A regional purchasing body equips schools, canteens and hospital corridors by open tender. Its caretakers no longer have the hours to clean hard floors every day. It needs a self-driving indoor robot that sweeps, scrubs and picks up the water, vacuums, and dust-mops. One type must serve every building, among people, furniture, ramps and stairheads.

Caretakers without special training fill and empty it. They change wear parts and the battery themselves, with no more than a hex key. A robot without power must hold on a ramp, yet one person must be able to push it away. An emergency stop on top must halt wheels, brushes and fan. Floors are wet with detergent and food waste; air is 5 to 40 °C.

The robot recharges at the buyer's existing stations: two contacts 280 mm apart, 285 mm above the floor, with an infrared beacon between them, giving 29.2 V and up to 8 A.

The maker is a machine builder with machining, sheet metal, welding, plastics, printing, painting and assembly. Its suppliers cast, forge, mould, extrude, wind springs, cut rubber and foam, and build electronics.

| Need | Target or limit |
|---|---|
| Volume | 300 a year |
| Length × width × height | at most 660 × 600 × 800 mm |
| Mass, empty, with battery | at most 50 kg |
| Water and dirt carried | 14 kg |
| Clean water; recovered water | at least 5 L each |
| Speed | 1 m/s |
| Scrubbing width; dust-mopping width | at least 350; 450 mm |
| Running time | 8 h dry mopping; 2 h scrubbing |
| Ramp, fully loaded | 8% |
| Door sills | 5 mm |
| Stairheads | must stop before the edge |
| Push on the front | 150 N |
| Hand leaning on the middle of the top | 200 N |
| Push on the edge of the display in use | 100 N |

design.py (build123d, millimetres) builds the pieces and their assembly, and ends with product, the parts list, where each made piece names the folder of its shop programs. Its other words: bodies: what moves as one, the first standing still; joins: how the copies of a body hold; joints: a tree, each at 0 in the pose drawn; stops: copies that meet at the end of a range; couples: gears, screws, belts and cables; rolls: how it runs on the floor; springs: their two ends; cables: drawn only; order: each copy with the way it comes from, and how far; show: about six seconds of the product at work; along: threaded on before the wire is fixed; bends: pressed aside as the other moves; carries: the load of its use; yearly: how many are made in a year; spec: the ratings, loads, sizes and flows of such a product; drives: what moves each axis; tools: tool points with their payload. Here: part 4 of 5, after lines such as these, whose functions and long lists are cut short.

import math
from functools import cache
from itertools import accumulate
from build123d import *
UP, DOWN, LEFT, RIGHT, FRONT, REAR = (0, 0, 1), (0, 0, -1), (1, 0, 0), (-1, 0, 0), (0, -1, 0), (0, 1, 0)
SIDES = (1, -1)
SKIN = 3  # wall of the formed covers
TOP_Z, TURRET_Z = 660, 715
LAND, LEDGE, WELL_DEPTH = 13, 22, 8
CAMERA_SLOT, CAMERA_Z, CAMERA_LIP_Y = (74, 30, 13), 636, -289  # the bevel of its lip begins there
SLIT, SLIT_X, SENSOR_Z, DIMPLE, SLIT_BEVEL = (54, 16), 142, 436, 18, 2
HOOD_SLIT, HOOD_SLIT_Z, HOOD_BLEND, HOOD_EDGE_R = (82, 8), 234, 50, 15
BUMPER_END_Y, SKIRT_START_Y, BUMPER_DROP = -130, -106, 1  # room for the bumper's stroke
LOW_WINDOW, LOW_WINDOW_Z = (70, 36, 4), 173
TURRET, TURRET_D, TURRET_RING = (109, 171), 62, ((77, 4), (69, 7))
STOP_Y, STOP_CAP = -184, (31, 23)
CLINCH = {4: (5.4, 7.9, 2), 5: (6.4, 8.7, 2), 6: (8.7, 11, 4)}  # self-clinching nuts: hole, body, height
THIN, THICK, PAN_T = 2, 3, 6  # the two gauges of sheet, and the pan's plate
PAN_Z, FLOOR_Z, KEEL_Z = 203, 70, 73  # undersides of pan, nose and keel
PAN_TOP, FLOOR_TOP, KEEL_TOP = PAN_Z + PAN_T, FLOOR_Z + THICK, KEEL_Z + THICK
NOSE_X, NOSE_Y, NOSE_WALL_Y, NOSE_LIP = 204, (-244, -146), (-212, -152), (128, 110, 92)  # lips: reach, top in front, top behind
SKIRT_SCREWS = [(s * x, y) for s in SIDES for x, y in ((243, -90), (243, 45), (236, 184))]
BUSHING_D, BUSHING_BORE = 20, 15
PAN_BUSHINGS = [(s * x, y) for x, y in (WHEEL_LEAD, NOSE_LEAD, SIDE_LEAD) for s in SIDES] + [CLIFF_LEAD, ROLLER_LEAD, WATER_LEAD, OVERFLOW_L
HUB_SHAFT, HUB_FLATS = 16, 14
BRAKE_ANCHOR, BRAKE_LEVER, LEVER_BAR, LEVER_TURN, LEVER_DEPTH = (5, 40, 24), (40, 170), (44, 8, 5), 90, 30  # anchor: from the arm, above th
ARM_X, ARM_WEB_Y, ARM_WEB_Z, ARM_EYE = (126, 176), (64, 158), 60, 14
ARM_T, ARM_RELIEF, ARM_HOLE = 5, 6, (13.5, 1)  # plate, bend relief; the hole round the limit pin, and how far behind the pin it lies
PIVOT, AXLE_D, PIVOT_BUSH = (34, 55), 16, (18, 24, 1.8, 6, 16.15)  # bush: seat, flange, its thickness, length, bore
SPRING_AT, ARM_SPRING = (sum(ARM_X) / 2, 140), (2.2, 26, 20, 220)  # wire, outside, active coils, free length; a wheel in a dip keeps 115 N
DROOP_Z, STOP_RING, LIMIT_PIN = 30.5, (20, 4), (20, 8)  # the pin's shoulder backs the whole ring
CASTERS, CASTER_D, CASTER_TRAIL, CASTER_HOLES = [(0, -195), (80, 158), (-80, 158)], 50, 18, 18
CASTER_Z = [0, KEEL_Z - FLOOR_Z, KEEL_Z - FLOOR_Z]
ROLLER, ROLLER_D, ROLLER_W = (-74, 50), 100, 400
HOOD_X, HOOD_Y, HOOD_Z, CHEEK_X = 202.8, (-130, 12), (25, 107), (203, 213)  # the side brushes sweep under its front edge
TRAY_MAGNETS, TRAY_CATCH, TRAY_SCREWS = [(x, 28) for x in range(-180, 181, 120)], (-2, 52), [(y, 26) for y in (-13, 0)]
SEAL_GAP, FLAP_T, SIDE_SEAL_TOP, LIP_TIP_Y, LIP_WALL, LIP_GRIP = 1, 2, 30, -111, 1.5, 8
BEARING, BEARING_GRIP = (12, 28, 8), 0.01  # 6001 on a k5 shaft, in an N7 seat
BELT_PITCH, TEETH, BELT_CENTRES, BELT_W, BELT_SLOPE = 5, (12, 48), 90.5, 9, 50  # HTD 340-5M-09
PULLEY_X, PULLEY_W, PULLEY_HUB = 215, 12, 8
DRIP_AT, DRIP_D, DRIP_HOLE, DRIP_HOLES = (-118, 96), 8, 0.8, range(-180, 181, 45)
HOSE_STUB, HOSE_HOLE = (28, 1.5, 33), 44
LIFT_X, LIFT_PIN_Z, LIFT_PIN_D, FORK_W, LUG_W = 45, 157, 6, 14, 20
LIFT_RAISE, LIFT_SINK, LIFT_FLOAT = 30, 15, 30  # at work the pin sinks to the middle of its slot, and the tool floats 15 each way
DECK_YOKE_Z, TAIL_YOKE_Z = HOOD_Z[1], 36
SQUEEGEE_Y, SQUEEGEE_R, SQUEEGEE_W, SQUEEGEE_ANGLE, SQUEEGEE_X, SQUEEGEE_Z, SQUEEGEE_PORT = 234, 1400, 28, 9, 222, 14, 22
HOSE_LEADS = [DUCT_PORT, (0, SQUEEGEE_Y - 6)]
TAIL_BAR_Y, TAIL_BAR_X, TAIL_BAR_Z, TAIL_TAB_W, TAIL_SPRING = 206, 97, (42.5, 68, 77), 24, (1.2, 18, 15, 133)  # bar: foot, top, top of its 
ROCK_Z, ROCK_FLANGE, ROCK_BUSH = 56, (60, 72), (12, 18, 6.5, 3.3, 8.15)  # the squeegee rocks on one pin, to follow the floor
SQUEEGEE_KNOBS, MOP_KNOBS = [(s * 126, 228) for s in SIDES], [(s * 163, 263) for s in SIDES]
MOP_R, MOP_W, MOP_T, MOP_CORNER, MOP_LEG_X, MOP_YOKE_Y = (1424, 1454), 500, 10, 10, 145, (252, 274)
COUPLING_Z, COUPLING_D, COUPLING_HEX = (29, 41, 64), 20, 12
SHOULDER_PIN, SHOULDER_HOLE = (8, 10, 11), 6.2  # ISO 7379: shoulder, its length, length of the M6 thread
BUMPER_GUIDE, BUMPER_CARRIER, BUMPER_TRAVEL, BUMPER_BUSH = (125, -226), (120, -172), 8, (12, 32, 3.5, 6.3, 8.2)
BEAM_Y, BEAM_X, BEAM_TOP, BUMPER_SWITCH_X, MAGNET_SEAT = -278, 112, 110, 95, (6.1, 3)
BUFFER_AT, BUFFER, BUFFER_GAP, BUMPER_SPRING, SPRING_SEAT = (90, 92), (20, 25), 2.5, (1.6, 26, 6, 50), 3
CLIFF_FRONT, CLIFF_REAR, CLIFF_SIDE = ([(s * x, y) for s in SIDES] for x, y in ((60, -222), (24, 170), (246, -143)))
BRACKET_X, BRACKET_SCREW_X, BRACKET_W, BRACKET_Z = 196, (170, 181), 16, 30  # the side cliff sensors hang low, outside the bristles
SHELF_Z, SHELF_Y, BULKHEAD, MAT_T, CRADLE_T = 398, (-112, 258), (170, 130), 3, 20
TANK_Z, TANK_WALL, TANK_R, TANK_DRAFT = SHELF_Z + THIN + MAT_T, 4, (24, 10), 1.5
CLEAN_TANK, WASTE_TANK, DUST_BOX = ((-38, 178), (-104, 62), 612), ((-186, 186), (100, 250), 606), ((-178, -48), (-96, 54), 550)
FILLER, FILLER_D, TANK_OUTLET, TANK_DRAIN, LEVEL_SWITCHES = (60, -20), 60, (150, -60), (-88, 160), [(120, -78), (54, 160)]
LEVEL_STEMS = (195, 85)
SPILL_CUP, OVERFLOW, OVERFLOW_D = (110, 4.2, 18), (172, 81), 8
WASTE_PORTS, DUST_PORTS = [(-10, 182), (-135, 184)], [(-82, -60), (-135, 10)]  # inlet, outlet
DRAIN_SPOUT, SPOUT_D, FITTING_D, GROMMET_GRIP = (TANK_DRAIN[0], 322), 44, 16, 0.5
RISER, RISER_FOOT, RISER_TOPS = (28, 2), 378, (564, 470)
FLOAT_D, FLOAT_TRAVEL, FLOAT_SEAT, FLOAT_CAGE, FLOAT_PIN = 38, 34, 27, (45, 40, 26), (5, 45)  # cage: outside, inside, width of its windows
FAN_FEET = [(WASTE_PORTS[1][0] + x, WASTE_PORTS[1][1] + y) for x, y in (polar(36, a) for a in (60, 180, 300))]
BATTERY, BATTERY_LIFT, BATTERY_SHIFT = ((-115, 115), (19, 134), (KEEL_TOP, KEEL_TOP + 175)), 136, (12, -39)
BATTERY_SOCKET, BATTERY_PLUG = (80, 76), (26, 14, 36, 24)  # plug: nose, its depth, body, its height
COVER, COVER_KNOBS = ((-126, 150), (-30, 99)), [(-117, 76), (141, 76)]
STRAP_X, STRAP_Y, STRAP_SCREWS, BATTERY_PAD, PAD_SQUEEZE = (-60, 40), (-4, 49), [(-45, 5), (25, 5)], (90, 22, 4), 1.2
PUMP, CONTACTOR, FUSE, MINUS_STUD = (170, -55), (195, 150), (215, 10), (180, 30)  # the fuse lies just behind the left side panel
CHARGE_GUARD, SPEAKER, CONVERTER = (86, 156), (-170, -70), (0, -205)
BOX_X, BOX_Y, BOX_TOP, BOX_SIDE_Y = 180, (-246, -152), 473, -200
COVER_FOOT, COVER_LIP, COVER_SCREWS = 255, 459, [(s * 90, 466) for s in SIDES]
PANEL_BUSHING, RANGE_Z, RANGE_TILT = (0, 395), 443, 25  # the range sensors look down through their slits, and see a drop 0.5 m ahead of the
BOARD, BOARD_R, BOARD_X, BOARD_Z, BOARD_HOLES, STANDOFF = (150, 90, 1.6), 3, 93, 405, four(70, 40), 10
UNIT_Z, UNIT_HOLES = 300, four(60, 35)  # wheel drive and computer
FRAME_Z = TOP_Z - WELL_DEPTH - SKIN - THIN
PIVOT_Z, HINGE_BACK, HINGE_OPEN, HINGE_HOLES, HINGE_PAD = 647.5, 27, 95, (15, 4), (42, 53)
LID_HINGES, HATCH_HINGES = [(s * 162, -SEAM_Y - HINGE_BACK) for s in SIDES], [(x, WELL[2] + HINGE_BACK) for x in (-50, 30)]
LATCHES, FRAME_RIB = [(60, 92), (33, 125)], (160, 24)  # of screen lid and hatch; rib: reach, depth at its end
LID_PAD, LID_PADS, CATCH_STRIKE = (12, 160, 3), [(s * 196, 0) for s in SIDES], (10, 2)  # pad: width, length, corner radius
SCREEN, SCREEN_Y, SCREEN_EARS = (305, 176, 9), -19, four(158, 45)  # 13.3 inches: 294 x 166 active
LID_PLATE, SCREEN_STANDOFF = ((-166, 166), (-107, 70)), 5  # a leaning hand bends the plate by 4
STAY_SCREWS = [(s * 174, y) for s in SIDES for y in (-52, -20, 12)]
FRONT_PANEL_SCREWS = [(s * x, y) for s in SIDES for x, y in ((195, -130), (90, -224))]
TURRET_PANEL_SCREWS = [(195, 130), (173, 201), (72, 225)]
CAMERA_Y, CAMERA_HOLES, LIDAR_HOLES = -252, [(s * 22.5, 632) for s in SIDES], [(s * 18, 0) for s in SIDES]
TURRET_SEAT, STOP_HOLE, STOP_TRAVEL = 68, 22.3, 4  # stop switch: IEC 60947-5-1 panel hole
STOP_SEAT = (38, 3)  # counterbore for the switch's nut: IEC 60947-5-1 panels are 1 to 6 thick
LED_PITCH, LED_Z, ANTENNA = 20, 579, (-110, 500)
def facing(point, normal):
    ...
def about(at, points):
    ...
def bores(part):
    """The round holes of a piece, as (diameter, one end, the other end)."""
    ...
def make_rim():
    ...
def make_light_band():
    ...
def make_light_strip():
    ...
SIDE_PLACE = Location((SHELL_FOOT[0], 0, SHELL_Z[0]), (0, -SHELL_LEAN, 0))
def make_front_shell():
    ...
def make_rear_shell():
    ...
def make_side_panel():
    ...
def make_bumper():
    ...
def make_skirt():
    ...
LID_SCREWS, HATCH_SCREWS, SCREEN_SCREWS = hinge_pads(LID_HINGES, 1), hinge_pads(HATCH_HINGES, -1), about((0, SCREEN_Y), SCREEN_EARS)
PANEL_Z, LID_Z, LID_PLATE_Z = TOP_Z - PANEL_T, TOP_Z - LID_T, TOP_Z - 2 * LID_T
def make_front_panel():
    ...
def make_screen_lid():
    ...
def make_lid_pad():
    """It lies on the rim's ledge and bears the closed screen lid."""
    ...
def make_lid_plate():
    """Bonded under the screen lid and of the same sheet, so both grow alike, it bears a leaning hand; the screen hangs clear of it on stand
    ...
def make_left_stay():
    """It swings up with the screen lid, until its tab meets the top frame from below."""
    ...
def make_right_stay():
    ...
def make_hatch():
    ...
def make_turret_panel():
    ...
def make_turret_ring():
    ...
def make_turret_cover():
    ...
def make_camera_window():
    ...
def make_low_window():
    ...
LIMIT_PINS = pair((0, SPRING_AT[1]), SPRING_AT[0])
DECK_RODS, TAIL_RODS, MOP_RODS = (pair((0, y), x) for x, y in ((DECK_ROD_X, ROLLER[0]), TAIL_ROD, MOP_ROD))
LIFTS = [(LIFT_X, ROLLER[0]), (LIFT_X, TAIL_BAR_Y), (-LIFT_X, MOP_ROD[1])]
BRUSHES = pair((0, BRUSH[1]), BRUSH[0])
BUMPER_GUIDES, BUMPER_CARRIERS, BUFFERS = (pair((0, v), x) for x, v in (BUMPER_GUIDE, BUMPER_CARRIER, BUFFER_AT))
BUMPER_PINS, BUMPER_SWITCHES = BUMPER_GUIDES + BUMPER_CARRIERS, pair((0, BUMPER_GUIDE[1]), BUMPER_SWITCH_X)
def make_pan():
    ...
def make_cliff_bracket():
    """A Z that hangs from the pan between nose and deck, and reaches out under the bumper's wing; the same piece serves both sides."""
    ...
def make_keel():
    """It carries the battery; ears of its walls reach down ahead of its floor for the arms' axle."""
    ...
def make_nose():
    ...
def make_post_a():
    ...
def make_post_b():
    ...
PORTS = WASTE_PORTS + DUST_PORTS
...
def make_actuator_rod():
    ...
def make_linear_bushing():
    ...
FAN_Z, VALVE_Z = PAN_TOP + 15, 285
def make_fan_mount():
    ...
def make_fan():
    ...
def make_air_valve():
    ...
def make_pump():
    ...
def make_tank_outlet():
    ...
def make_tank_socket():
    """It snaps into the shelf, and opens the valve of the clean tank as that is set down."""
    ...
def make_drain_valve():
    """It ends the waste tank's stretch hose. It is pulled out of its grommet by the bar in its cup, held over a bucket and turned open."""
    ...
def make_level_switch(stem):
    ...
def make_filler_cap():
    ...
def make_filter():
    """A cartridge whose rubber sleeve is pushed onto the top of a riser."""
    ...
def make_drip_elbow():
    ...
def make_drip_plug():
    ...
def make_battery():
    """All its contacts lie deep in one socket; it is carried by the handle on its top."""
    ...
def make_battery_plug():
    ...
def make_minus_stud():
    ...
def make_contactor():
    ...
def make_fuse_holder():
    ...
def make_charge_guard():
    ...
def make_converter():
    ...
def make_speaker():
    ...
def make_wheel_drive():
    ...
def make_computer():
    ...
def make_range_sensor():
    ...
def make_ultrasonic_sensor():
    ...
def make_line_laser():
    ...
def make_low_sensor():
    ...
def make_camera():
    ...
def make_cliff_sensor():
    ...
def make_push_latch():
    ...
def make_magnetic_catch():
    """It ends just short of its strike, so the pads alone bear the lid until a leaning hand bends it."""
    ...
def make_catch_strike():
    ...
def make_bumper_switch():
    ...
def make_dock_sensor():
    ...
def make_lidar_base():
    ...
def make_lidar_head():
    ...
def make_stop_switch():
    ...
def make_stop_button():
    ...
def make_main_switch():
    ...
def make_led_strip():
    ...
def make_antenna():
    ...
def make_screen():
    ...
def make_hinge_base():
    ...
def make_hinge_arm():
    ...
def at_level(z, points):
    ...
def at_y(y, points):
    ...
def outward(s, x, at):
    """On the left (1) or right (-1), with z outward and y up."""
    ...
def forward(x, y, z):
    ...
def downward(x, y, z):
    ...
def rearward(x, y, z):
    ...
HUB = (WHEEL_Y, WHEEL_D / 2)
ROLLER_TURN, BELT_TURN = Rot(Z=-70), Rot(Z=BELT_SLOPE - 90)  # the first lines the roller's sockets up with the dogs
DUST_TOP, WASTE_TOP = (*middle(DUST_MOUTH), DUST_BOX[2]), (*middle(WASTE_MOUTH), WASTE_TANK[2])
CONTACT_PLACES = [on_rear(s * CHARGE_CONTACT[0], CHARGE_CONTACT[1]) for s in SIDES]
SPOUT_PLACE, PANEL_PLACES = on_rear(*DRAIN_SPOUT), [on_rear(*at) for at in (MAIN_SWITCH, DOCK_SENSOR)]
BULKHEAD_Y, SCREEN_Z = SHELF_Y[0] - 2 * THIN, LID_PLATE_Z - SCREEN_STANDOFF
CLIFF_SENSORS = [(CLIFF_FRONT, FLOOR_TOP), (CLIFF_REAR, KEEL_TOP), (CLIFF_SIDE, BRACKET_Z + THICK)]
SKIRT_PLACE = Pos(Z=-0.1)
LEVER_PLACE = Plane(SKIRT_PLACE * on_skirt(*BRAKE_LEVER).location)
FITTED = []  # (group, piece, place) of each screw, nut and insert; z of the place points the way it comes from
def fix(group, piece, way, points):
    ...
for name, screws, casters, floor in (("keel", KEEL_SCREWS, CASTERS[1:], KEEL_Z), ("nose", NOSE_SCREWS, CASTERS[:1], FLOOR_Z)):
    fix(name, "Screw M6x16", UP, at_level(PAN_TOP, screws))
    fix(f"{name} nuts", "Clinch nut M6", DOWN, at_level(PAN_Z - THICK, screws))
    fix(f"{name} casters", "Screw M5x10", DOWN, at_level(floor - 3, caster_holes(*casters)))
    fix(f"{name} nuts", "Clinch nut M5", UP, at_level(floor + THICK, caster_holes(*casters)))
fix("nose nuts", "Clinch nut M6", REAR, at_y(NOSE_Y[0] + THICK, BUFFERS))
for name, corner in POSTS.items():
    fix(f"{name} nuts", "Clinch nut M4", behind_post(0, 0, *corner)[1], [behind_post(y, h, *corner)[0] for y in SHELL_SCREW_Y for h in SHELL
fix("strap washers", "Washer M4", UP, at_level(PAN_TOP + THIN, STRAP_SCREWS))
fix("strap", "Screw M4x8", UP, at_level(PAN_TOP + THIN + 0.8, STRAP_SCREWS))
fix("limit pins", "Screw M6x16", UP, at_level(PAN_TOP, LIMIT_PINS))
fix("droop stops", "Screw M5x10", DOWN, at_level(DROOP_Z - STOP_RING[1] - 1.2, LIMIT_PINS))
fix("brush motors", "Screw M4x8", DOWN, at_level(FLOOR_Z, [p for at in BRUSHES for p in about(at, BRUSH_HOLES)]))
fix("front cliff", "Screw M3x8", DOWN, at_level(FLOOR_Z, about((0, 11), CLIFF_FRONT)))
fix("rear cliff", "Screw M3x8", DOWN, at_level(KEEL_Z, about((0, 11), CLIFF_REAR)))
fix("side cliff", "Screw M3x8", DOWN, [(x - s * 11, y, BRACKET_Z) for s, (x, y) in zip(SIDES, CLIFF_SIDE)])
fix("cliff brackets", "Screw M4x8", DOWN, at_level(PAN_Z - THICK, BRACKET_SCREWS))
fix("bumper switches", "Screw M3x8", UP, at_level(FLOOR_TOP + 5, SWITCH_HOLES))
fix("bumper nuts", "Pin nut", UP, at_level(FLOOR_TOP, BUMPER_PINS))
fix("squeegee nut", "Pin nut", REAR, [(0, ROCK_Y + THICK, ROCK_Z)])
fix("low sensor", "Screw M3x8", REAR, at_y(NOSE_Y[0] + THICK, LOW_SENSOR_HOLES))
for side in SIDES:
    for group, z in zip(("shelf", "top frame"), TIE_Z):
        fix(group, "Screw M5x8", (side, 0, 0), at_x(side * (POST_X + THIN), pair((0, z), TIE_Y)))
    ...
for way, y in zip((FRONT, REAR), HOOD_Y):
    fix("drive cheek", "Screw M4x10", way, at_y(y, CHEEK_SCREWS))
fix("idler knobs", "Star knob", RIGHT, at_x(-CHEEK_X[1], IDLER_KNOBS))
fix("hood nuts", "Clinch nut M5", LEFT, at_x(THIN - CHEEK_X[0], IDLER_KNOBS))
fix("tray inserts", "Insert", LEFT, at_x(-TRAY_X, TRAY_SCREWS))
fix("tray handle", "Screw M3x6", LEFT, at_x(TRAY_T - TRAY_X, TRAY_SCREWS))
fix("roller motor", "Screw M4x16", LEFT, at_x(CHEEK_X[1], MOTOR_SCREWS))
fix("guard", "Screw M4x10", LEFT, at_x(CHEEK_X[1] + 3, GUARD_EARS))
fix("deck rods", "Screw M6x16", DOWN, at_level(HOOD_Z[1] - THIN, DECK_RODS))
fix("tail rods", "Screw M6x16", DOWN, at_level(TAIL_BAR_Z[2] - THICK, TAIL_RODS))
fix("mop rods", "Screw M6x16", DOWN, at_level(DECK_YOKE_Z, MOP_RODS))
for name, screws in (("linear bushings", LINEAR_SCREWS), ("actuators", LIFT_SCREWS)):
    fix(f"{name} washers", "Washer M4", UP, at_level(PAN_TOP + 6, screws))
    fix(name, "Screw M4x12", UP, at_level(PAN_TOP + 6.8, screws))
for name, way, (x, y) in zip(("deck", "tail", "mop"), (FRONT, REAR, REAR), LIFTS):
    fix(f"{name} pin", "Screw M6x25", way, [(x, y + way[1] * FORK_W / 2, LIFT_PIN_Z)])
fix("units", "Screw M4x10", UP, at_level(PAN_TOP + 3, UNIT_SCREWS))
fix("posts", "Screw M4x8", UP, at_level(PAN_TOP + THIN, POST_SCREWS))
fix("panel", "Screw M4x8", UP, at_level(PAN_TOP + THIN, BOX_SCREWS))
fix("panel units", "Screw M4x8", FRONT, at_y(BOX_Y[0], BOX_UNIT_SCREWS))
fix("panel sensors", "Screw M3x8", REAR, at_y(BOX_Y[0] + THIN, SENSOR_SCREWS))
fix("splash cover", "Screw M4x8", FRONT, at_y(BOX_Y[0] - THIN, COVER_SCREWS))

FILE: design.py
fix("panel nuts", "Clinch nut M4", REAR, at_y(BOX_Y[0] + THIN, COVER_SCREWS))
fix("standoffs", "Standoff", REAR, at_y(BOX_Y[0], BOARD_SCREWS))
fix("boards", "Screw M3x6", REAR, at_y(BOX_Y[0] + STANDOFF + BOARD[2], BOARD_SCREWS))
fix("skirt", "Screw M4x10", DOWN, at_level(PAN_Z - SKIN - 0.1, SKIRT_SCREWS))
fix("sockets", "Screw M4x10", UP, at_level(SHELF_Z + THIN, SOCKET_SCREWS))
fix("camera", "Screw M3x8", REAR, at_y(CAMERA_Y + THIN, CAMERA_HOLES))
fix("lidar", "Screw M3x6", DOWN, at_level(FRAME_Z, about(TURRET, LIDAR_HOLES)))
fix("hinges", "Screw M3x6", UP, at_level(FRAME_Z + THIN, HINGE_SCREWS + about((0, 11), LATCHES)))
fix("panels", "Screw M3x8", DOWN, at_level(FRAME_Z, FRONT_PANEL_SCREWS + TURRET_PANEL_SCREWS))
fix("lid", "Screw M3x6", DOWN, at_level(LID_Z - 3, LID_SCREWS))
fix("stays", "Screw M3x6", DOWN, at_level(LID_Z - THIN, STAY_SCREWS))
fix("screen standoffs", "Screen standoff", DOWN, at_level(LID_PLATE_Z, SCREEN_SCREWS))
fix("screen", "Screw M3x10", DOWN, at_level(SCREEN_Z - 2, SCREEN_SCREWS))
fix("hatch", "Screw M3x6", DOWN, at_level(LID_Z - 3, HATCH_SCREWS))
for group, z, points in (("front panel", PANEL_Z, FRONT_PANEL_SCREWS), ("turret panel", PANEL_Z, TURRET_PANEL_SCREWS), ("lid", LID_Z, LID_SCREWS + STAY_SCREWS),
                         ("lid plate", LID_PLATE_Z, SCREEN_SCREWS), ("hatch", LID_Z, HATCH_SCREWS)):
    fix(f"{group} inserts", "Insert", DOWN, at_level(z, points))
fix("pan grommets", "Pan grommet", UP, at_level(PAN_TOP, PAN_BUSHINGS))
fix("panel grommet", "Box grommet", REAR, at_y(BOX_Y[0] + THIN, [PANEL_BUSHING]))
fix("shelf grommet", "Box grommet", UP, at_level(SHELF_Z + THIN, [OVERFLOW]))
fix("shelf nuts", "Clinch nut M5", DOWN, at_level(SHELF_Z, COVER_KNOBS))
fix("cover knobs", "Lid knob", UP, at_level(TANK_Z, COVER_KNOBS))
fix("squeegee knobs", "Star knob", UP, at_level(TAIL_YOKE_Z + THICK, SQUEEGEE_KNOBS))
fix("mop knobs", "Star knob", UP, at_level(TAIL_YOKE_Z + THICK, MOP_KNOBS))
fix("waste knob", "Lid knob", UP, [Vector(WASTE_TOP) + (0, 0, TANK_LID[1])])
fix("dust knob", "Lid knob", UP, [Vector(DUST_TOP) + (0, 0, TANK_LID[1])])


def fitted(piece, part):
    return [place * part for _, name, place in FITTED if name == piece]


def placed(part, z, points):
    return [Pos(*p, z) * part for p in points]


if __name__ == "__main__":
    assembly = Compound(children=[
        Location() * make_pan(),  # Pan-1
        Location() * make_keel(),  # Keel-1
        Location() * make_nose(),  # Nose-1
        *[Rot(Z=a) * make_post_a() for a in (0, 180)],  # Post A
        *[Rot(Z=a) * make_post_b() for a in (0, 180)],  # Post B
        Location() * make_shelf(),  # Shelf-1
        Location() * make_top_frame(),  # Top frame-1
        Location() * make_rim(),  # Rim-1
        Location() * make_light_band(),  # Light band-1
        Location() * make_light_strip(),  # Light strip-1
        Location() * make_led_strip(),  # LED strip-1
        Location() * make_front_shell(),  # Front shell-1
        Location() * make_rear_shell(),  # Rear shell-1
        *[Rot(Z=a) * SIDE_PLACE * make_side_panel() for a in (0, 180)],  # Side panel
        SKIRT_PLACE * make_skirt(),  # Skirt-1
        Location() * make_front_panel(),  # Front panel-1
        Location() * make_screen_lid(),  # Screen lid-1
        Location() * make_hatch(),  # Hatch-1
        Location() * make_turret_panel(),  # Turret panel-1
        Pos(*TURRET, TOP_Z) * make_turret_ring(),  # Turret ring-1
        Pos(*TURRET, TOP_Z) * make_turret_cover(),  # Turret cover-1
        Pos(*TURRET, FRAME_Z + THIN) * make_lidar_base(),  # Lidar base-1
        Pos(*TURRET, FRAME_Z + THIN) * make_lidar_head(),  # Lidar head-1
        forward(0, -286, CAMERA_Z) * Rot(X=-1.6) * make_camera_window(),  # Camera window-1
        forward(0, CAMERA_Y, CAMERA_Z) * make_camera(),  # Depth camera-1
        Pos(0, STOP_Y, TOP_Z) * make_stop_switch(),  # Stop switch-1
        Pos(0, STOP_Y, TOP_Z) * make_stop_button(),  # Stop button-1
        Pos(0, STOP_Y, PANEL_Z + STOP_SEAT[1]) * make_ring(30, 22, -5, 0),  # Switch nut-1
        *[p.offset(-SKIN - 0.07).location * make_ring(30, 22, -5, 0) for p in (*PANEL_PLACES, LEVER_PLACE)],  # Switch nut
        LEVER_PLACE.location * make_release_case(),  # Release case-1
        LEVER_PLACE.location * make_release_lever(),  # Release lever-1
        PANEL_PLACES[0].location * make_main_switch(),  # Main switch-1
        PANEL_PLACES[1].location * make_dock_sensor(),  # Dock sensor-1
        *[p.location * make_charge_contact() for p in CONTACT_PLACES],  # Charge contact
        *[p.offset(-SKIN - 1.62).location * make_ring(12, 6.4, 0, 1.6) for p in CONTACT_PLACES],  # Contact washer
        *[p.offset(-SKIN - 6.82).location * make_nut(6, 10, 5.2) for p in CONTACT_PLACES],  # Contact nut
        *[p.offset(-SKIN - 7.82).location * make_ring(12, 6.4, 0, 1) for p in CONTACT_PLACES],  # Contact lug
        *[p.offset(-SKIN - 10.82).location * make_nut(6, 10, 3) for p in CONTACT_PLACES],  # Lug nut
        Location() * make_lid_plate(),  # Lid plate-1
        Location() * make_left_stay(),  # Left stay-1
        Location() * make_right_stay(),  # Right stay-1
        Pos(0, SCREEN_Y, SCREEN_Z) * make_screen(),  # Touch screen-1
        *placed(make_hinge_base(), PIVOT_Z, LID_HINGES),  # Hinge base
        *placed(make_hinge_arm(), PIVOT_Z, LID_HINGES),  # Hinge arm
        *placed(Rot(Z=180) * make_hinge_base(), PIVOT_Z, HATCH_HINGES),  # Hatch hinge base
        *placed(Rot(Z=180) * make_hinge_arm(), PIVOT_Z, HATCH_HINGES),  # Hatch hinge arm
        Pos(*LATCHES[0], FRAME_Z) * make_magnetic_catch(),  # Magnetic catch-1
        Pos(*LATCHES[0], LID_Z) * make_catch_strike(),  # Catch strike-1
        Pos(*LATCHES[1], FRAME_Z) * make_push_latch(),  # Push latch-1
        *placed(make_lid_pad(), TOP_Z - WELL_DEPTH, LID_PADS),  # Lid pad

        Pos(Z=-BUMPER_DROP) * make_bumper(),  # Bumper-1
        forward(0, -290.6, LOW_WINDOW_Z - BUMPER_DROP) * Rot(X=-4.5) * make_low_window(),  # Low window-1
        Location() * make_bumper_plate(),  # Bumper plate-1
        Location() * make_bumper_beam(),  # Bumper beam-1
        *[downward(*at, FLOOR_Z) * make_shoulder_screw() for at in BUMPER_PINS],  # Bumper pin
        *[downward(*at, BUMPER_BUSH_Z) * make_bumper_bush() for at in BUMPER_PINS],  # Bumper bush
        *[rearward(x, BEAM_Y - SPRING_SEAT, z) * make_bumper_spring() for x, z in BUFFERS],  # Bumper spring
        *[forward(x, NOSE_Y[0], z) * make_buffer() for x, z in BUFFERS],  # Bumper buffer
        *[downward(*at, PLATE_TOP) * make_magnet() for at in BUMPER_SWITCHES],  # Magnet
        *placed(make_bumper_switch(), FLOOR_TOP, BUMPER_SWITCHES),  # Bumper switch
        forward(0, NOSE_Y[0], LOW_WINDOW_Z) * make_low_sensor(),  # Low sensor-1
        *[Pos(*at, z) * make_cliff_sensor() for sensors, z in CLIFF_SENSORS[:2] for at in sensors],  # Cliff sensor
        *[Pos(*at, BRACKET_Z + THICK) * Rot(Z=90 * s) * make_cliff_sensor() for s, at in zip(SIDES, CLIFF_SIDE)],  # Cliff sensor
        *[Pos(0, CLIFF_SIDE[0][1]) * Rot(Z=a) * make_cliff_bracket() for a in (0, 180)],  # Cliff bracket

        outward(1, 0, PIVOT) * make_pivot_axle(),  # Pivot axle-1
        *[outward(s, AXLE_CLIP_X, PIVOT) * make_clip(12, 23, 1.3) for s in SIDES],  # Axle clip
        *[Pos(s * sum(ARM_X) / 2, *PIVOT) * make_swing_arm() for s in SIDES],  # Swing arm
        *[outward(s * way, way * x, PIVOT) * make_pivot_bush() for s in SIDES for way, x in zip((-1, 1), ARM_X)],  # Pivot bush
        *[outward(s, ARM_X[1], HUB) * make_hub_stator() for s in SIDES],  # Hub stator
        *[outward(s, ARM_X[1], HUB) * make_hub_rotor() for s in SIDES],  # Hub rotor
        *[outward(s, ARM_X[1], HUB) * make_tyre() for s in SIDES],  # Tyre
        *[outward(s, ARM_X[1] - ARM_T - 8, HUB) * make_nut(16, 24, 8) for s in SIDES],  # Hub nut
        *placed(make_limit_pin(), PAN_Z - THICK, LIMIT_PINS),  # Limit pin
        *placed(make_stop_ring(), ARM_WEB_Z, LIMIT_PINS) + placed(make_stop_ring(), DROOP_Z - STOP_RING[1], LIMIT_PINS),  # Stop ring
        *placed(make_ring(15, 5.3, -1.2, 0), DROOP_Z - STOP_RING[1], LIMIT_PINS),  # Stop washer
        *placed(make_arm_spring(), ARM_WEB_Z, LIMIT_PINS),  # Arm spring
        *[Pos(*at, z) * make_caster_plate() for at, z in zip(CASTERS, CASTER_Z)],  # Caster plate
        *[Pos(*at, z) * make_caster_fork() for at, z in zip(CASTERS, CASTER_Z)],  # Caster fork
        *[outward(1, x, (y + CASTER_TRAIL, z + CASTER_D / 2)) * make_caster_wheel() for (x, y), z in zip(CASTERS, CASTER_Z)],  # Caster wheel

        Location() * make_hood(),  # Hood-1
        Location() * make_debris_tray(),  # Debris tray-1
        Location() * make_hood_flap(),  # Hood flap-1
        *[rearward(x, HOOD_Y[1] - THIN, z) * make_magnet() for x, z in TRAY_MAGNETS],  # Tray magnet
        *[outward(s, -s * CHEEK_X[1], TRAY_CATCH) * make_magnet() for s in SIDES],  # Catch magnet
        Location() * make_tray_handle(),  # Tray handle-1
        Location() * make_hood_lip(),  # Hood lip-1
        *[Pos(X=x) * make_side_seal() for x in (CHEEK_X[0] - FLAP_T, -CHEEK_X[0])],  # Side seal
        Location() * make_suction_duct(),  # Suction duct-1
        Location() * make_drive_cheek(),  # Drive cheek-1
        Location() * make_idler_cheek(),  # Idler cheek-1
        Location() * make_deck_yoke(),  # Deck yoke-1
        *placed(make_deck_rod(), DECK_YOKE_Z + THICK, DECK_RODS + MOP_RODS),  # Deck rod
        outward(1, 0, ROLLER) * ROLLER_TURN * make_roller_brush(),  # Roller brush-1
        outward(1, ROLLER_W / 2, ROLLER) * make_drive_dog(),  # Drive dog-1
        outward(-1, ROLLER_W / 2, ROLLER) * make_idler_stub(),  # Idler stub-1
        *[outward(s, CHEEK_X[0], ROLLER) * make_ring(17.1, BEARING[0], 0, BEARING[2]) for s in SIDES],  # Bearing inner
        *[outward(s, CHEEK_X[0], ROLLER) * make_ring(BEARING[1], 17.2, 0, BEARING[2]) for s in SIDES],  # Bearing outer
        outward(1, CHEEK_X[0], MOTOR_AT) * BELT_TURN * make_roller_motor(),  # Roller motor-1
        outward(1, CHEEK_X[0], MOTOR_AT) * make_roller_motor_shaft(),  # Roller motor shaft-1
        outward(1, PULLEY_X, MOTOR_AT) * make_motor_pulley(),  # Motor pulley-1
        outward(1, PULLEY_X, ROLLER) * make_roller_pulley(),  # Roller pulley-1
        outward(1, PULLEY_X + (PULLEY_W - BELT_W) / 2, ROLLER) * BELT_TURN * make_belt(),  # Belt-1
        Pos(PULLEY_X + PULLEY_W + PULLEY_HUB / 2, ROLLER[0], ROLLER[1] + DOG_FLAT + 10) * make_set_screw(5, 10),  # Set screw M5-1
        Pos(PULLEY_X + PULLEY_W + PULLEY_HUB / 2, MOTOR_AT[0], MOTOR_AT[1] + 9.5) * make_set_screw(4, 6),  # Set screw M4-1
        *[facing((x + 9.5, y, COUPLING_SCREW_Z), LEFT).location * make_set_screw(4, 6) for x, y in BRUSHES],  # Set screw M4
        Location() * make_belt_guard(),  # Belt guard-1
        Pos(0, *DRIP_AT) * make_drip_bar(),  # Drip bar-1
        outward(1, CHEEK_X[1], DRIP_AT) * make_drip_elbow(),  # Drip elbow-1
        outward(-1, CHEEK_X[1], DRIP_AT) * make_drip_plug(),  # Drip plug-1

        *placed(make_linear_bushing(), PAN_TOP, DECK_RODS + TAIL_RODS),  # Linear bushing
        *[Pos(*at, PAN_TOP) * Rot(Z=90) * make_linear_bushing() for at in MOP_RODS],  # Linear bushing
        *placed(make_actuator(), PAN_TOP, LIFTS),  # Actuator
        *placed(make_actuator_rod(), LIFT_PIN_Z, LIFTS),  # Actuator rod
        *[way(x, y + s * FORK_W / 2, LIFT_PIN_Z) * make_nut(6, 10, 7) for way, s, (x, y) in zip((rearward, forward, forward), (1, -1, -1), LIFTS)],  # Lift nut

        Location() * make_tail_bar(),  # Tail bar-1
        *placed(make_tail_rod(), TAIL_BAR_Z[2], TAIL_RODS),  # Tail rod
        *placed(make_tail_spring(), TAIL_BAR_Z[2], TAIL_RODS),  # Tail spring
        forward(0, TAIL_BAR_FRONT, ROCK_Z) * make_squeegee_bush(),  # Squeegee bush-1
        forward(0, ROCK_Y, ROCK_Z) * make_shoulder_screw(),  # Squeegee pin-1
        Location() * make_tail_yoke(),  # Tail yoke-1
        Pos(0, SQUEEGEE_Y, TAIL_YOKE_Z) * make_hose_stub(),  # Hose stub-1
        *[outward(s, SQUEEGEE_X, GAUGE_AT) * make_gauge_stud() for s in SIDES],  # Gauge stud
        *[outward(s, SQUEEGEE_X, GAUGE_AT) * make_gauge_wheel() for s in SIDES],  # Gauge wheel
        Location() * make_squeegee_body(),  # Squeegee body-1
        Location() * make_front_blade(),  # Front blade-1
        Location() * make_rear_blade(),  # Rear blade-1
        Location() * make_front_clamp(),  # Front clamp strip-1
        Location() * make_rear_clamp(),  # Rear clamp strip-1
        Location() * make_mop_yoke(),  # Mop yoke-1
        Location() * make_mop_plate(),  # Mop plate-1
        Location() * make_mop_pad(),  # Mop pad-1
        *placed(make_ring(7.1, 5, 0, TAIL_YOKE_Z - MOP_T), MOP_T, MOP_KNOBS),  # Mop standoff

        *placed(make_brush_motor(), FLOOR_TOP, BRUSHES),  # Brush motor
        *[Pos(*at, FLOOR_TOP) * Rot(Z=-90) * make_brush_motor_shaft() for at in BRUSHES],  # Brush motor shaft
        *placed(make_brush_coupling(), 0, BRUSHES),  # Brush coupling
        *placed(make_side_brush(), 0, BRUSHES),  # Side brush
        *placed(make_magnet(), COUPLING_Z[0], BRUSHES) + placed(make_magnet(), COUPLING_Z[0] - MAGNET_SEAT[1], BRUSHES),  # Brush magnet

        Location() * make_tank_mat(),  # Tank mat-1
        Location() * make_cradle(),  # Tank cradle-1
        Location() * make_clean_tank(),  # Clean tank-1
        Location() * make_waste_tank(),  # Waste tank-1
        Location() * make_dust_box(),  # Dust box-1
        Pos(*FILLER, CLEAN_TANK[2]) * make_spill_cup(),  # Spill cup-1
        Location() * make_dust_handle(),  # Dust handle-1
        Pos(*TANK_DRAIN, RISER_FOOT) * make_drain_stub(),  # Drain stub-1
        Pos(WASTE_TOP) * make_waste_lid(),  # Waste lid-1
        Pos(WASTE_TOP) * make_waste_gasket(),  # Waste gasket-1
        Pos(DUST_TOP) * make_dust_lid(),  # Dust lid-1
        Pos(DUST_TOP) * make_dust_gasket(),  # Dust gasket-1
        *placed(make_long_riser(), RISER_FOOT, WASTE_PORTS),  # Long riser
        *placed(make_short_riser(), RISER_FOOT, DUST_PORTS),  # Short riser
        *placed(make_hose_socket(), SHELF_Z, PORTS),  # Hose socket
        *placed(make_o_ring(), SHELF_Z - 1.6, PORTS),  # Socket seal
        *placed(make_o_ring(), BEND_SEAL_Z, WASTE_PORTS),  # Bend seal
        Location() * make_basket(),  # Basket-1
        Location() * make_float_cage(),  # Float cage-1
        FLOAT_PLANE.offset(-FLOAT_DROP).location * make_float_ball(),  # Float ball-1

        FLOAT_PLANE.location * forward(0, FLOAT_PIN[1] / 2, -PIN_DROP) * make_float_pin(),  # Float pin-1
        Pos(*DUST_PORTS[1], RISER_TOPS[1]) * make_filter(),  # Dust filter-1
        Pos(*FILLER, CLEAN_TANK[2]) * make_filler_cap(),  # Filler cap-1
        Pos(*LEVEL_SWITCHES[0], CLEAN_TANK[2]) * make_level_switch(LEVEL_STEMS[0]),  # Empty switch-1
        Pos(*LEVEL_SWITCHES[1], WASTE_TANK[2]) * make_level_switch(LEVEL_STEMS[1]),  # Full switch-1
        Pos(*TANK_OUTLET, TANK_Z) * make_tank_outlet(),  # Tank outlet-1
        Pos(*TANK_OUTLET, SHELF_Z) * make_tank_socket(),  # Tank socket-1
        SPOUT_PLACE.location * make_drain_valve(),  # Drain valve-1
        *placed(make_grommet(HOSE_HOLE, HOSE_HOLE - 6, PAN_T), PAN_TOP, HOSE_LEADS),  # Hose grommet
        SPOUT_PLACE.location * make_grommet(SPOUT_D, SPOUT_D - 6, SKIN),  # Drain grommet-1
        *placed(make_fan_mount(), PAN_TOP, FAN_FEET),  # Fan mount
        Pos(*WASTE_PORTS[1], FAN_Z) * make_fan(),  # Suction fan-1
        Pos(*WASTE_PORTS[1], VALVE_Z) * make_air_valve(),  # Air valve-1
        VENT_FACE.location * make_muffler(),  # Muffler-1
        Pos(*PUMP, PAN_TOP) * make_pump(),  # Pump-1

        Location() * make_battery(),  # Battery-1
        Location() * make_battery_strap(),  # Battery strap-1
        Pos(sum(STRAP_X) / 2, STRAP_Y[1] - BATTERY_PAD[1] / 2 - 2, STRAP_Z) * make_battery_pad(),  # Battery pad-1
        Pos(*BATTERY_SOCKET, BATTERY[2][1]) * make_battery_plug(),  # Battery plug-1
        Location() * make_battery_cover(),  # Battery cover-1
        Pos(*MINUS_STUD, PAN_TOP) * make_minus_stud(),  # Minus stud-1
        Pos(*CHARGE_GUARD, PAN_TOP) * Rot(Z=90) * make_charge_guard(),  # Charge guard-1
        Pos(*CONVERTER, PAN_TOP) * Rot(Z=90) * make_converter(),  # Converter-1
        Pos(*CONTACTOR, PAN_TOP) * make_contactor(),  # Contactor-1
        Pos(*FUSE, PAN_TOP) * make_fuse_holder(),  # Main fuse-1
        Pos(*SPEAKER, PAN_TOP) * make_speaker(),  # Speaker-1
        Location() * make_electronics_panel(),  # Electronics panel-1
        Location() * make_splash_cover(),  # Splash cover-1
        forward(ANTENNA[0], BULKHEAD_Y, ANTENNA[1]) * make_antenna(),  # Antenna-1
        rearward(BOARD_X, BOX_Y[0] + STANDOFF, BOARD_Z) * make_power_board(),  # Power board-1
        rearward(-BOARD_X, BOX_Y[0] + STANDOFF, BOARD_Z) * make_control_board(),  # Control board-1
        rearward(BOARD_X, BOX_Y[0] + THIN, UNIT_Z) * make_wheel_drive(),  # Wheel drive-1
        rearward(-BOARD_X, BOX_Y[0] + THIN, UNIT_Z) * make_computer(),  # Computer-1
        *[forward(s * SLIT_X, BOX_Y[0], RANGE_Z) * make_range_sensor() for s in SIDES],  # Range sensor
        forward(0, BOX_Y[0], SENSOR_Z) * make_ultrasonic_sensor(),  # Ultrasonic sensor-1
        forward(0, BOX_Y[0], HOOD_SLIT_Z) * make_line_laser(),  # Line laser-1

        *fitted("Screw M3x6", make_screw(3, 6)),  # Screw M3x6
        *fitted("Screw M3x8", make_screw(3, 8)),  # Screw M3x8
        *fitted("Screw M3x10", make_screw(3, 10)),  # Screw M3x10
        *fitted("Screw M4x8", make_screw(4, 8)),  # Screw M4x8
        *fitted("Screw M4x10", make_screw(4, 10)),  # Screw M4x10
        *fitted("Screw M4x12", make_screw(4, 12)),  # Screw M4x12
        *fitted("Screw M4x16", make_screw(4, 16)),  # Screw M4x16
        *fitted("Screw M5x8", make_screw(5, 8)),  # Screw M5x8
        *fitted("Screw M5x10", make_screw(5, 10)),  # Screw M5x10
        *fitted("Screw M6x16", make_screw(6, 16)),  # Screw M6x16
        *fitted("Screw M6x25", make_screw(6, 25)),  # Screw M6x25
        *fitted("Clinch nut M4", make_clinch_nut(4)),  # Clinch nut M4
        *fitted("Clinch nut M5", make_clinch_nut(5)),  # Clinch nut M5
        *fitted("Clinch nut M6", make_clinch_nut(6)),  # Clinch nut M6
        *fitted("Washer M4", make_ring(9, 4.3, 0, 0.8)),  # Washer M4
        *fitted("Standoff", make_ring(4.2, 3, 0, STANDOFF)),  # Standoff
        *fitted("Insert", make_ring(4, 3, -4, 0)),  # Insert
        *fitted("Screen standoff", make_ring(6, 3.2, 0, SCREEN_STANDOFF)),  # Screen standoff
        *fitted("Pin nut", make_nut(6, 10, 7)),  # Pin nut
        *fitted("Pan grommet", make_grommet(BUSHING_D, BUSHING_BORE, PAN_T)),  # Pan grommet
        *fitted("Box grommet", make_grommet(BUSHING_D, BUSHING_BORE, THIN)),  # Box grommet
        *fitted("Star knob", make_knob(16)),  # Star knob
        *fitted("Lid knob", make_knob(10)),  # Lid knob
    ])


# ---------------------------------------------------------------- the product
BLUE, BLACK, DARK, ZINC, STEEL, ALU = "#b2c9e4 paint", "#1e1e1e plastic", "#3a3a3a plastic", "zinc steel", "stainless steel", "aluminium"
MADE = {
    ("ABS", BLUE): ["Rim", "Front shell", "Rear shell", "Side panel"],
    ("ABS", BLACK): ["Light band", "Bumper", "Bumper plate", "Skirt", "Turret ring", "Suction duct", "Muffler"],
    ("ABS", DARK): ["Front panel", "Screen lid", "Lid plate", "Hatch", "Turret panel", "Waste lid", "Dust lid"],
    ("acrylic", "#d3232a plastic"): ["Light strip"],
    ("acrylic", "#141414 plastic"): ["Camera window", "Low window"],  # black to the eye, clear to infrared
    ("acrylic", "#282828 plastic"): ["Turret cover"],
    ("galvanised steel DX51D", ZINC): ["Battery strap"],
    ("mild steel S235", ZINC): ["Swing arm"],
    ("aluminium 5052-H32", ALU): ["Pan", "Keel", "Nose", "Post A", "Post B", "Shelf", "Electronics panel", "Splash cover", "Hood", "Mop plate", "Mop yoke", "Battery cover", "Cliff bracket"],
    ("aluminium 5052-H32", "black anodised aluminium"): ["Top frame"],
    ("aluminium 6061-T6", ALU): ["Drive cheek", "Idler cheek", "Brush coupling"],
    ("stainless steel 304", STEEL): ["Deck yoke", "Tail bar", "Tail yoke", "Hose stub", "Drip bar", "Front clamp strip", "Rear clamp strip", "Left stay", "Right stay"],
    ("stainless steel 430", STEEL): ["Debris tray"],  # ferritic, for the magnets
    ("stainless spring steel 301", STEEL): ["Bumper spring", "Tail spring"],
    ("stainless steel 303", STEEL): ["Pivot axle", "Limit pin", "Drive dog", "Idler stub"],
    ("hardened shaft steel", "chrome"): ["Deck rod", "Tail rod"],  # sold ground to h6 and hard-chromed
    ("spring steel", ZINC): ["Arm spring"],
    ("brass C360", "nickel"): ["Charge contact"],
    ("acetal (POM)", "white plastic"): ["Pivot bush", "Bumper bush", "Squeegee bush"],
    ("acetal (POM)", BLACK): ["Squeegee body", "Hose socket"],
    ("PA12", BLACK): ["Belt guard", "Bumper beam", "Float cage"],  # sintered and sealed
    ("PA12", "#e0a818 plastic"): ["Basket", "Tray handle"],  # dyed like the knobs
    ("HDPE", "#e4e8ea plastic"): ["Clean tank", "Spill cup"],
    ("HDPE", "#7c838a plastic"): ["Waste tank", "Dust box", "Dust handle", "Long riser", "Short riser", "Drain stub"],
    ("rubber NR", "black rubber"): ["Stop ring", "Hood flap", "Side seal"],
    ("rubber NR", "#a8742f rubber"): ["Front blade", "Rear blade"],
    ("rubber EPDM", "black rubber"): ["Tank mat", "Hood lip", "Lid pad"],
    ("foam", "black foam"): ["Tank cradle", "Waste gasket", "Dust gasket", "Battery pad"],  # closed-cell EPDM
    ("felt", "#8a9097 felt"): ["Mop pad"],
    ("FR4", "green"): ["Power board", "Control board"],
}
# All screws and set screws, the hub nuts and the studs of buffers and gauge wheels carry a locking patch; the bearings are sealed (2RS)
STANDARD = {
    **{name: "ISO7380 " + name[6:] for _, name, _ in FITTED if name.startswith("Screw")},
    **{f"Clinch nut M{d}": f"CLINCH M{d}" for d in CLINCH},
    "Set screw M4": "ISO4026 M4x6", "Set screw M5": "ISO4026 M5x10", "Hub nut": "ISO4035 M16x1.5", "Contact nut": "ISO4032 M6", "Contact washer": "ISO7089 M6",
    "Axle clip": "DIN6799 12", "Pin nut": "ISO7040 M6", "Lift nut": "ISO7040 M6", "Washer M4": "ISO7089 M4", "Lug nut": "ISO4035 M6", "Standoff": "STANDOFF M3x10", "Mop standoff": "STANDOFF M5x26",
    "Insert": "INSERT M3x4", "Bearing inner": "BEARING 6001", "Bearing outer": "BEARING 6001",
    **dict.fromkeys(("Socket seal", "Bend seal"), "ORING 28x2.5"), **dict.fromkeys(("Magnet", "Tray magnet", "Catch magnet", "Brush magnet"), "MAGNET 6x3"),
}


def thread(d, start, end, male=False, pitch=None):
    return {"male": male, "d": d, "pitch": pitch or {3: 0.5, 4: 0.7, 5: 0.8, 6: 1}[d], "from": list(start), "to": list(end)}


def tapped(part, d):
    return [thread(d, a, b) for size, a, b in bores(part) if size == d]


def unit(name, material, finish, grams, threads=None):
    return {"bought": name, "material": material, "finish": finish, "grams": grams, **({"threads": threads} if threads else {})}


def bought_units():
    hub = "brushless hub servo motor 165 mm 24 V 250 W, 4 N m, 12 N m peak, with 1024-line encoder and spring-applied brake 24 V 6 N m with hand release, IP54"
    release = "brake release lever for two Bowden cables, a quarter turn over centre, with a Hall sensor 5 V"
    caster = "swivel plate caster 50 mm, 40 kg"
    motor = "brushless motor 57 mm 24 V 120 W 3000 rpm, 0.38 N m, with Hall sensors and driver, IP65"
    gearmotor = "DC gear motor 42 mm 24 V 15 W, 30:1, 110 rpm, 0.6 N m, with lip seal"
    actuator = f"linear actuator 24 V 12 W, 200 N, 50 mm stroke, 10 mm/s, self-locking lead screw, limit switches set {LIFT_RAISE + LIFT_SINK} mm apart"
    lidar = "360 degree lidar 5 V 2 W, 10 Hz, with scan motor and encoder"
    stop = "emergency stop switch 22 mm 24 V 3 A, latching, twist release, two NC contacts"
    gooseneck, light_gooseneck = (f"concealed gooseneck one-way torque hinge, free to open, {torque} N m to close" for torque in (1.2, 0.15))
    gauge = "guide wheel 36 mm on its stud M6"
    catch = "magnetic catch 10 N in a screw-on case, with steel strike disc 10 x 2"
    shoulder = unit("shoulder screw ISO 7379 8 x 10, M6", "stainless steel 304", STEEL, 12, [thread(6, (0, 0, 0), (0, 0, -SHOULDER_PIN[2]), True)])
    return {
        "Hub stator": unit(hub, "steel", STEEL, 1800, [thread(HUB_SHAFT, (0, 0, 0), (0, 0, -22), True, 1.5)]),
        "Hub rotor": unit(hub, "aluminium", ALU, 1100),
        "Tyre": unit(hub, "rubber", "black rubber", 400),
        "Release case": unit(release, "PA6", BLACK, 45, [thread(22, (0, 0, 0), (0, 0, -LEVER_DEPTH), True, 1)]),
        "Release lever": unit(release, "PA6", "#e0a818 plastic", 10),
        "Caster plate": unit(caster, "steel", ZINC, 80),
        "Caster fork": unit(caster, "steel", ZINC, 60),
        "Caster wheel": unit(caster, "PA6", "grey plastic", 45),
        "Gauge stud": unit(gauge, "stainless steel 304", STEEL, 10, [thread(6, (0, 0, 0), (0, 0, -10), True)]),
        "Gauge wheel": unit(gauge, "PA6", "grey plastic", 10),
        "Bumper pin": shoulder,
        "Squeegee pin": shoulder,
        "Bumper buffer": unit("rubber buffer 20 x 25, M6 stud", "rubber", "black rubber", 14, [thread(6, (0, 0, 0), (0, 0, -10), True)]),
        "Roller brush": unit("roller brush 100 x 400, nylon bristles on a PP core", "PP", "#2b3f73 plastic", 700),
        "Roller motor": unit(motor, "aluminium", "black paint", 980, tapped(make_roller_motor(), 4)),
        "Roller motor shaft": unit(motor, "steel", STEEL, 20),
        "Motor pulley": unit("timing pulley HTD 5M, 12 teeth, bore 8", "aluminium", ALU, 14, [thread(4, (0, 10, 16), (0, 3.4, 16))]),
        "Roller pulley": unit("timing pulley HTD 5M, 48 teeth, bore 12", "aluminium", ALU, 145, [thread(5, (0, 15, 16), (0, 5.4, 16))]),
        "Belt": unit("timing belt HTD 340-5M-09", "rubber", "black rubber", 12),
        "Brush motor": unit(gearmotor, "steel", ZINC, 330, tapped(make_brush_motor(), 4)),
        "Brush motor shaft": unit(gearmotor, "steel", STEEL, 20),
        "Side brush": unit("side brush 172 mm, nylon tufts in a hub", "PA6", BLACK, 55),
        "Actuator": unit(actuator, "aluminium", ALU, 420),
        "Actuator rod": unit(actuator, "steel", STEEL, 110),
        "Linear bushing": unit("flanged linear ball bushing LMH12LUU, 12 x 21 x 57, sealed, stainless", "stainless steel 420", STEEL, 80),
        "Lidar base": unit(lidar, "ABS", BLACK, 100, tapped(make_lidar_base(), 3)),
        "Lidar head": unit(lidar, "ABS", BLACK, 60),
        "Stop switch": unit(stop, "PA6", "#2a1210 plastic", 35, [thread(22, (0, 0, 0), (0, 0, -50), True, 1)]),
        "Stop button": unit(stop, "PA6", "#dc3336 plastic", 10),
        "Main switch": unit("rotary battery switch 22 mm 48 V 50 A", "PA6", BLACK, 60, [thread(22, (0, 0, 0), (0, 0, -36), True, 1)]),
        "Switch nut": unit("panel ring nut M22x1", "PA6", BLACK, 3, [thread(22, (0, 0, 0), (0, 0, -5), False, 1)]),
        "Hinge base": unit(gooseneck, "steel", "black paint", 20, tapped(make_hinge_base(), 3)),
        "Hinge arm": unit(gooseneck, "steel", "black paint", 35),
        "Hatch hinge base": unit(light_gooseneck, "steel", "black paint", 20, tapped(make_hinge_base(), 3)),
        "Hatch hinge arm": unit(light_gooseneck, "steel", "black paint", 35),
        "Push latch": unit("push-to-open touch latch, 1.5 mm push, 15 N ejector with 12 mm throw", "PA6", BLACK, 8, tapped(make_push_latch(), 3)),
        "Magnetic catch": unit(catch, "PA6", BLACK, 8, tapped(make_magnetic_catch(), 3)),
        "Catch strike": unit(catch, "stainless steel 430", STEEL, 1.2),
        "Touch screen": unit("13.3 inch touch screen 1920 x 1080, 12 V 8 W, USB-C", "glass", "#0c0e12 plastic", 600),
        "Screen standoff": unit("round spacer for M3, 6 x 3.2 x 5", "aluminium", ALU, 0.3),
        "Depth camera": unit("depth camera 5 V 2.5 W, USB", "aluminium", BLACK, 75, tapped(make_camera(), 3)),
        "LED strip": unit("red LED strip 24 V 4 W, self-adhesive", "silicone", "white plastic", 15),
        "Range sensor": unit("multi-zone time-of-flight floor sensor 5 V 0.5 W, 4 m, 45 degree field, UART", "ABS", "#22303e plastic", 25, tapped(make_range_sensor(), 3)),
        "Ultrasonic sensor": unit("ultrasonic sensor 5 V 0.1 W, pulse output", "ABS", BLUE, 20, tapped(make_ultrasonic_sensor(), 3)),
        "Line laser": unit("line laser obstacle sensor 5 V 1 W, class 1", "ABS", BLACK, 35, tapped(make_line_laser(), 3)),
        "Low sensor": unit("solid-state low obstacle sensor 5 V 1.5 W", "ABS", BLACK, 60, tapped(make_low_sensor(), 3)),
        "Dock sensor": unit("docking and reversing sensor 5 V 1 W, USB: infrared beacon receiver and wide time-of-flight array", "ABS", BLACK, 20, [thread(22, (0, 0, 0), (0, 0, -30), True, 1)]),
        "Cliff sensor": unit("time-of-flight cliff sensor 5 V 0.1 W, 0.4 m", "ABS", BLACK, 6, tapped(make_cliff_sensor(), 3)),
        "Bumper switch": unit("Hall proximity sensor 5 V 0.05 W, on while its magnet lies within 2 mm of its axis", "PA6", BLACK, 6),
        "Battery": unit("LiFePO4 battery 25.6 V 40 Ah with BMS protection board, thermistor and CAN, IP65, with handle and touch-proof socket", "ABS", "#27476e plastic", 9000),
        "Battery plug": unit("keyed touch-proof angle plug 60 A, with charge and signal contacts, IP65", "TPE", BLACK, 70),
        "Minus stud": unit("insulated junction stud M8, 100 A", "PA6", BLACK, 40),
        "Contactor": unit("DC contactor 100 A, coil 24 V 5 W", "PA6", BLACK, 300),
        "Main fuse": unit("MIDI fuse 58 V 50 A in its holder", "PA6", BLACK, 45),
        "Charge guard": unit("charge inlet module 36 V: ideal diode and fuse 15 A", "PA6", BLACK, 50),
        "Converter": unit("sealed DC-DC converter 24 V to 12 V 8 A", "aluminium", "black anodised aluminium", 130),
        "Contact lug": unit("ring terminal M6", "copper", "zinc steel", 0.7),
        "Speaker": unit("boxed speaker 4 ohm 3 W", "ABS", BLACK, 70),
        "Antenna": unit("self-adhesive Wi-Fi and 4G antenna", "ABS", BLACK, 30),
        "Wheel drive": unit("two-channel servo drive 24 V, 2 x 15 A, 30 A peak, CAN, with two brake outputs 24 V 1 A and a latched fault reset", "aluminium", "black anodised aluminium", 430, tapped(make_wheel_drive(), 4)),
        "Computer": unit("fanless navigation computer 12 V 20 W with inertial unit, Wi-Fi and CAN", "aluminium", "grey paint", 550, tapped(make_computer(), 4)),
        "Suction fan": unit("brushless wet-duty suction fan 24 V 200 W, 8 kPa, 14 L/s, with driver", "PP", "#50555a plastic", 880),
        "Fan mount": unit("rubber vibration mount 15 x 15, M4 stud", "rubber", "black rubber", 6, [thread(4, (0, 0, 0), (0, 0, -PAN_T), True)]),
        "Air valve": unit("motorised three-way air valve 28 mm, 24 V 3 W", "PP", "grey plastic", 190),
        "Pump": unit("peristaltic pump 24 V 5 W, 50 to 200 mL/min", "PP", "#3d6fb0 plastic", 200),
        "Tank outlet": unit("self-closing tank outlet with strainer, in a push-in rubber grommet", "rubber EPDM", "white plastic", 12),
        "Tank socket": unit("snap-in socket for a self-closing tank outlet, for 6 mm tube", "PP", "white plastic", 12),
        "Drain valve": unit("hand drain cock 22 mm bore, for 28 mm stretch hose", "PP", BLACK, 30),
        "Empty switch": unit("float level sensor 5 V, stem 195, in a push-in rubber grommet", "rubber EPDM", "white plastic", 25),
        "Full switch": unit("float level sensor 5 V, stem 85, in a push-in rubber grommet", "rubber EPDM", "white plastic", 15),
        "Filler cap": unit("vented push-in filler cap 60 mm", "rubber EPDM", "#2f6fc0 rubber", 30),
        "Float ball": unit("hollow float ball 38 mm", "PP", "white plastic", 7.5),
        "Float pin": unit("grooved pin ISO 8740 5 x 45", "stainless steel 304", STEEL, 7),
        "Dust filter": unit("pleated filter cartridge 50 x 75, with rubber sleeve for 28 mm pipe", "TPE", "#e58a1f plastic", 35),
        "Drip elbow": unit("silicone elbow 8 to 6 mm", "silicone", "#3d6fb0 rubber", 2),
        "Drip plug": unit("silicone tube plug 6 mm", "silicone", "black rubber", 0.5),
        "Pan grommet": unit("rubber grommet for a 20 mm hole in 6 mm plate", "rubber EPDM", "black rubber", 2),
        "Box grommet": unit("rubber grommet for a 20 mm hole in 2 mm sheet", "rubber EPDM", "black rubber", 1.2),
        "Hose grommet": unit("rubber grommet for a 44 mm hole", "rubber EPDM", "black rubber", 4),
        "Drain grommet": unit("rubber grommet for a 44 mm hole in 3 mm sheet", "rubber EPDM", "black rubber", 3.5),
        "Stop washer": unit("large washer ISO 7093 M5", "stainless steel 304", STEEL, 1.5),
        "Star knob": unit("star knob 28 mm with stud M5x16", "PA6", "#e0a818 plastic", 9, [thread(5, (0, 0, 0), (0, 0, -16), True)]),
        "Lid knob": unit("star knob 28 mm with stud M5x10", "PA6", "#e0a818 plastic", 8, [thread(5, (0, 0, 0), (0, 0, -10), True)]),
    }


def pieces():
    out = {name: {"folder": name.lower().replace(" ", "_"), "material": material, "finish": finish} for (material, finish), names in MADE.items() for name in names}
    out["Charge contact"]["threads"] = [thread(6, (0, 0, -2.5), (0, 0, -16), True)]
    stainless = {"material": "stainless steel 304", "finish": STEEL}  # A2, for the wet
    return out | {name: {"bought": size} | (stainless if size.startswith(("ISO", "DIN")) else {}) for name, size in STANDARD.items()} | bought_units()


def c(name, *numbers):
    """Names of copies."""
    return [f"{name}-{k}" for k in numbers or (1,)]


def ones(*names, k=1):
    return [f"{name}-{k}" for name in names]


def two(*names):
    return ones(*names) + ones(*names, k=2)


FITTED_NAMES = [f"{piece}-{sum(other == piece for _, other, _ in FITTED[: k + 1])}" for k, (_, piece, _) in enumerate(FITTED)]


def named(*groups):
    return [name for name, (group, _, _) in zip(FITTED_NAMES, FITTED) if group in groups]


def put(copies, way=None, travel=None, **more):
    return {"put": [copies] if isinstance(copies, str) else copies, **({"from": list(way), "travel": travel} if way else {}), **more}


def fit(*groups):
    """Steps that put a group's screws, nuts or inserts in, one for each direction."""
    ways = {}
    for name, (group, _, place) in zip(FITTED_NAMES, FITTED):
        if group in groups:
            ways.setdefault(tuple(round(v, 5) for v in Plane(place).z_dir), []).append(name)
    return [put(names, way, 20) for way, names in ways.items()]


def bench(name, *steps):
    return {"group": name, "steps": list(steps)}


def joined(how, host, *copies):
    return [[copy, host, how] for group in copies for copy in ([group] if isinstance(group, str) else group)]


def hinge(name, on, at, axis, **more):
    return {"name": name, "type": "hinge", "on": on, "moves": name, "at": list(at), "axis": list(axis), **more}


def slide(name, on, at, axis, travel, **more):
    return {"name": name, "type": "slide", "on": on, "moves": name, "at": list(at), "axis": list(axis), "range": [0, travel], **more}


def arm_angle(face, stop):
    """The swing at which a face of the arm's web meets the rear edge of a stop ring."""
    reach, rise = SPRING_AT[1] - PIVOT[0] + STOP_RING[0] / 2, stop - PIVOT[1]
    return round(math.degrees(math.atan2(rise, reach) - math.asin((face - PIVOT[1]) / math.hypot(reach, rise))), 2)


def rock_angle():
    """The tilt at which a wing of the squeegee's yoke meets the corner of the tail bar's foot."""
    foot, wing = ROCK_Z - TAIL_BAR_Z[0], ROCK_Z - TAIL_YOKE_Z - THICK
    return round(math.degrees(math.asin(wing / math.hypot(TAIL_BAR_X, foot)) - math.atan2(foot, TAIL_BAR_X)), 2)


ARM_RANGE, ROCK = [arm_angle(ARM_WEB_Z - ARM_T, DROOP_Z), 0], rock_angle()
BUMPER_TURN = round(math.degrees(math.asin(BUMPER_TRAVEL / 2 / BUMPER_GUIDE[0])), 1)
HANDS = [(1, 1, "left"), (2, -1, "right")]
LIFTED = [(1, "deck", "Deck yoke-1"), (2, "tail", "Tail bar-1"), (3, "mop", "Mop yoke-1")]

bodies = {
    "frame": ["Pan-1"],
    "bumper": ones("Bumper", "Low window", "Bumper plate", "Bumper beam") + two("Magnet"),
    "deck": ones("Hood", "Debris tray", "Hood flap", "Drive cheek", "Idler cheek", "Deck yoke", "Roller motor", "Belt", "Belt guard", "Drip bar", "Drip elbow", "Drip plug") + two("Deck rod", "Bearing outer")
    + ones("Suction duct", "Hood lip", "Tray handle") + two("Side seal", "Catch magnet") + c("Tray magnet", 1, 2, 3, 4) + named("tray inserts", "tray handle", "drive cheek", "idler knobs", "hood nuts", "roller motor", "guard", "deck rods"),
    "roller": ones("Roller brush", "Drive dog", "Idler stub", "Roller pulley", "Set screw M5") + two("Bearing inner"),
    "roller rotor": ones("Roller motor shaft", "Motor pulley", "Set screw M4"),
    "tail": ones("Tail bar", "Squeegee bush") + two("Tail rod") + named("tail rods"),
    "squeegee": ones("Tail yoke", "Squeegee pin", "Squeegee body", "Front blade", "Rear blade", "Front clamp strip", "Rear clamp strip", "Hose stub") + two("Gauge stud") + named("blades", "squeegee knobs", "squeegee nut"),
    "mop": ones("Mop yoke", "Mop plate", "Mop pad") + two("Mop standoff") + c("Deck rod", 3, 4) + named("mop rods", "mop knobs"),
    "screen lid": ones("Screen lid", "Lid plate", "Catch strike", "Touch screen", "Left stay", "Right stay") + two("Hinge arm") + named("lid", "stays", "screen", "screen standoffs", "lid inserts", "lid plate inserts"),
    "hatch": c("Hatch") + two("Hatch hinge arm") + named("hatch", "hatch inserts"),
    "lidar": c("Lidar head"),
    "stop button": c("Stop button"),
    "brake release": c("Release lever"),
    "float": c("Float ball"),
}
joints = [
    # The bumper's front rollers may each go the whole way on their own
    {"name": "bumper", "type": "turn-slide", "on": "frame", "moves": "bumper", "at": [0, BUMPER_GUIDE[1], PLATE_TOP], "axis": list(REAR), "about": list(UP),
     "range": {"slide": [0, BUMPER_TRAVEL], "turn": [-BUMPER_TURN, BUMPER_TURN]}, "after": {"bumper.slide": BUMPER_TRAVEL / 2}},
    hinge("roller", "deck", (0, *ROLLER), LEFT),
    hinge("roller rotor", "deck", (CHEEK_X[0], *MOTOR_AT), LEFT),
    hinge("squeegee", "tail", (0, TAIL_BAR_Y, ROCK_Z), REAR, range=[-ROCK, ROCK], after={"tail lift": LIFT_RAISE}, holds_by="load"),
    hinge("screen lid", "frame", (*LID_HINGES[0], PIVOT_Z), LEFT, range=[0, HINGE_OPEN], holds_by=ones("Hinge base", "Hinge arm")),
    hinge("hatch", "frame", (*HATCH_HINGES[0], PIVOT_Z), RIGHT, range=[0, HINGE_OPEN], holds_by=ones("Hatch hinge base", "Hatch hinge arm")),
    hinge("lidar", "frame", (*TURRET, TOP_Z), UP),
    slide("stop button", "frame", (0, STOP_Y, TOP_Z), DOWN, STOP_TRAVEL, holds_by=ones("Stop switch", "Stop button")),
    hinge("brake release", "frame", LEVER_PLACE.origin, LEVER_PLACE.z_dir, range=[0, LEVER_TURN], holds_by=ones("Release case", "Release lever")),
    slide("float", "frame", FLOAT_PLANE.offset(-FLOAT_DROP).origin, UP, FLOAT_TRAVEL, holds_by="load"),
]
stops = [
    *[{"joint": "bumper.slide", "at": end, "between": ones("Bumper plate", "Bumper bush")} for end in (0, BUMPER_TRAVEL)],
    *[{"joint": "bumper.turn", "at": s * BUMPER_TURN, "between": ones("Bumper plate", "Bumper bush")} for s in SIDES],
    *[{"joint": "squeegee", "at": s * ROCK, "between": ones("Tail yoke", "Tail bar")} for s in SIDES],
    {"joint": "screen lid", "at": 0, "between": ["Screen lid-1", "Lid pad-1"]},
    {"joint": "screen lid", "at": HINGE_OPEN, "between": ["Left stay-1", "Top frame-1"]},
    {"joint": "hatch", "at": 0, "between": ["Hatch-1", "Push latch-1"]},
    {"joint": "hatch", "at": HINGE_OPEN, "between": ["Hatch hinge arm-1", "Top frame-1"]},
    {"joint": "stop button", "at": STOP_TRAVEL, "between": ones("Stop button", "Stop switch")},
    *[{"joint": "brake release", "at": end, "between": ones("Release lever", "Release case")} for end in (0, LEVER_TURN)],
    *[{"joint": "float", "at": end, "between": ones("Float ball", other)} for end, other in ((0, "Float pin"), (FLOAT_TRAVEL, "Float cage"))],
]
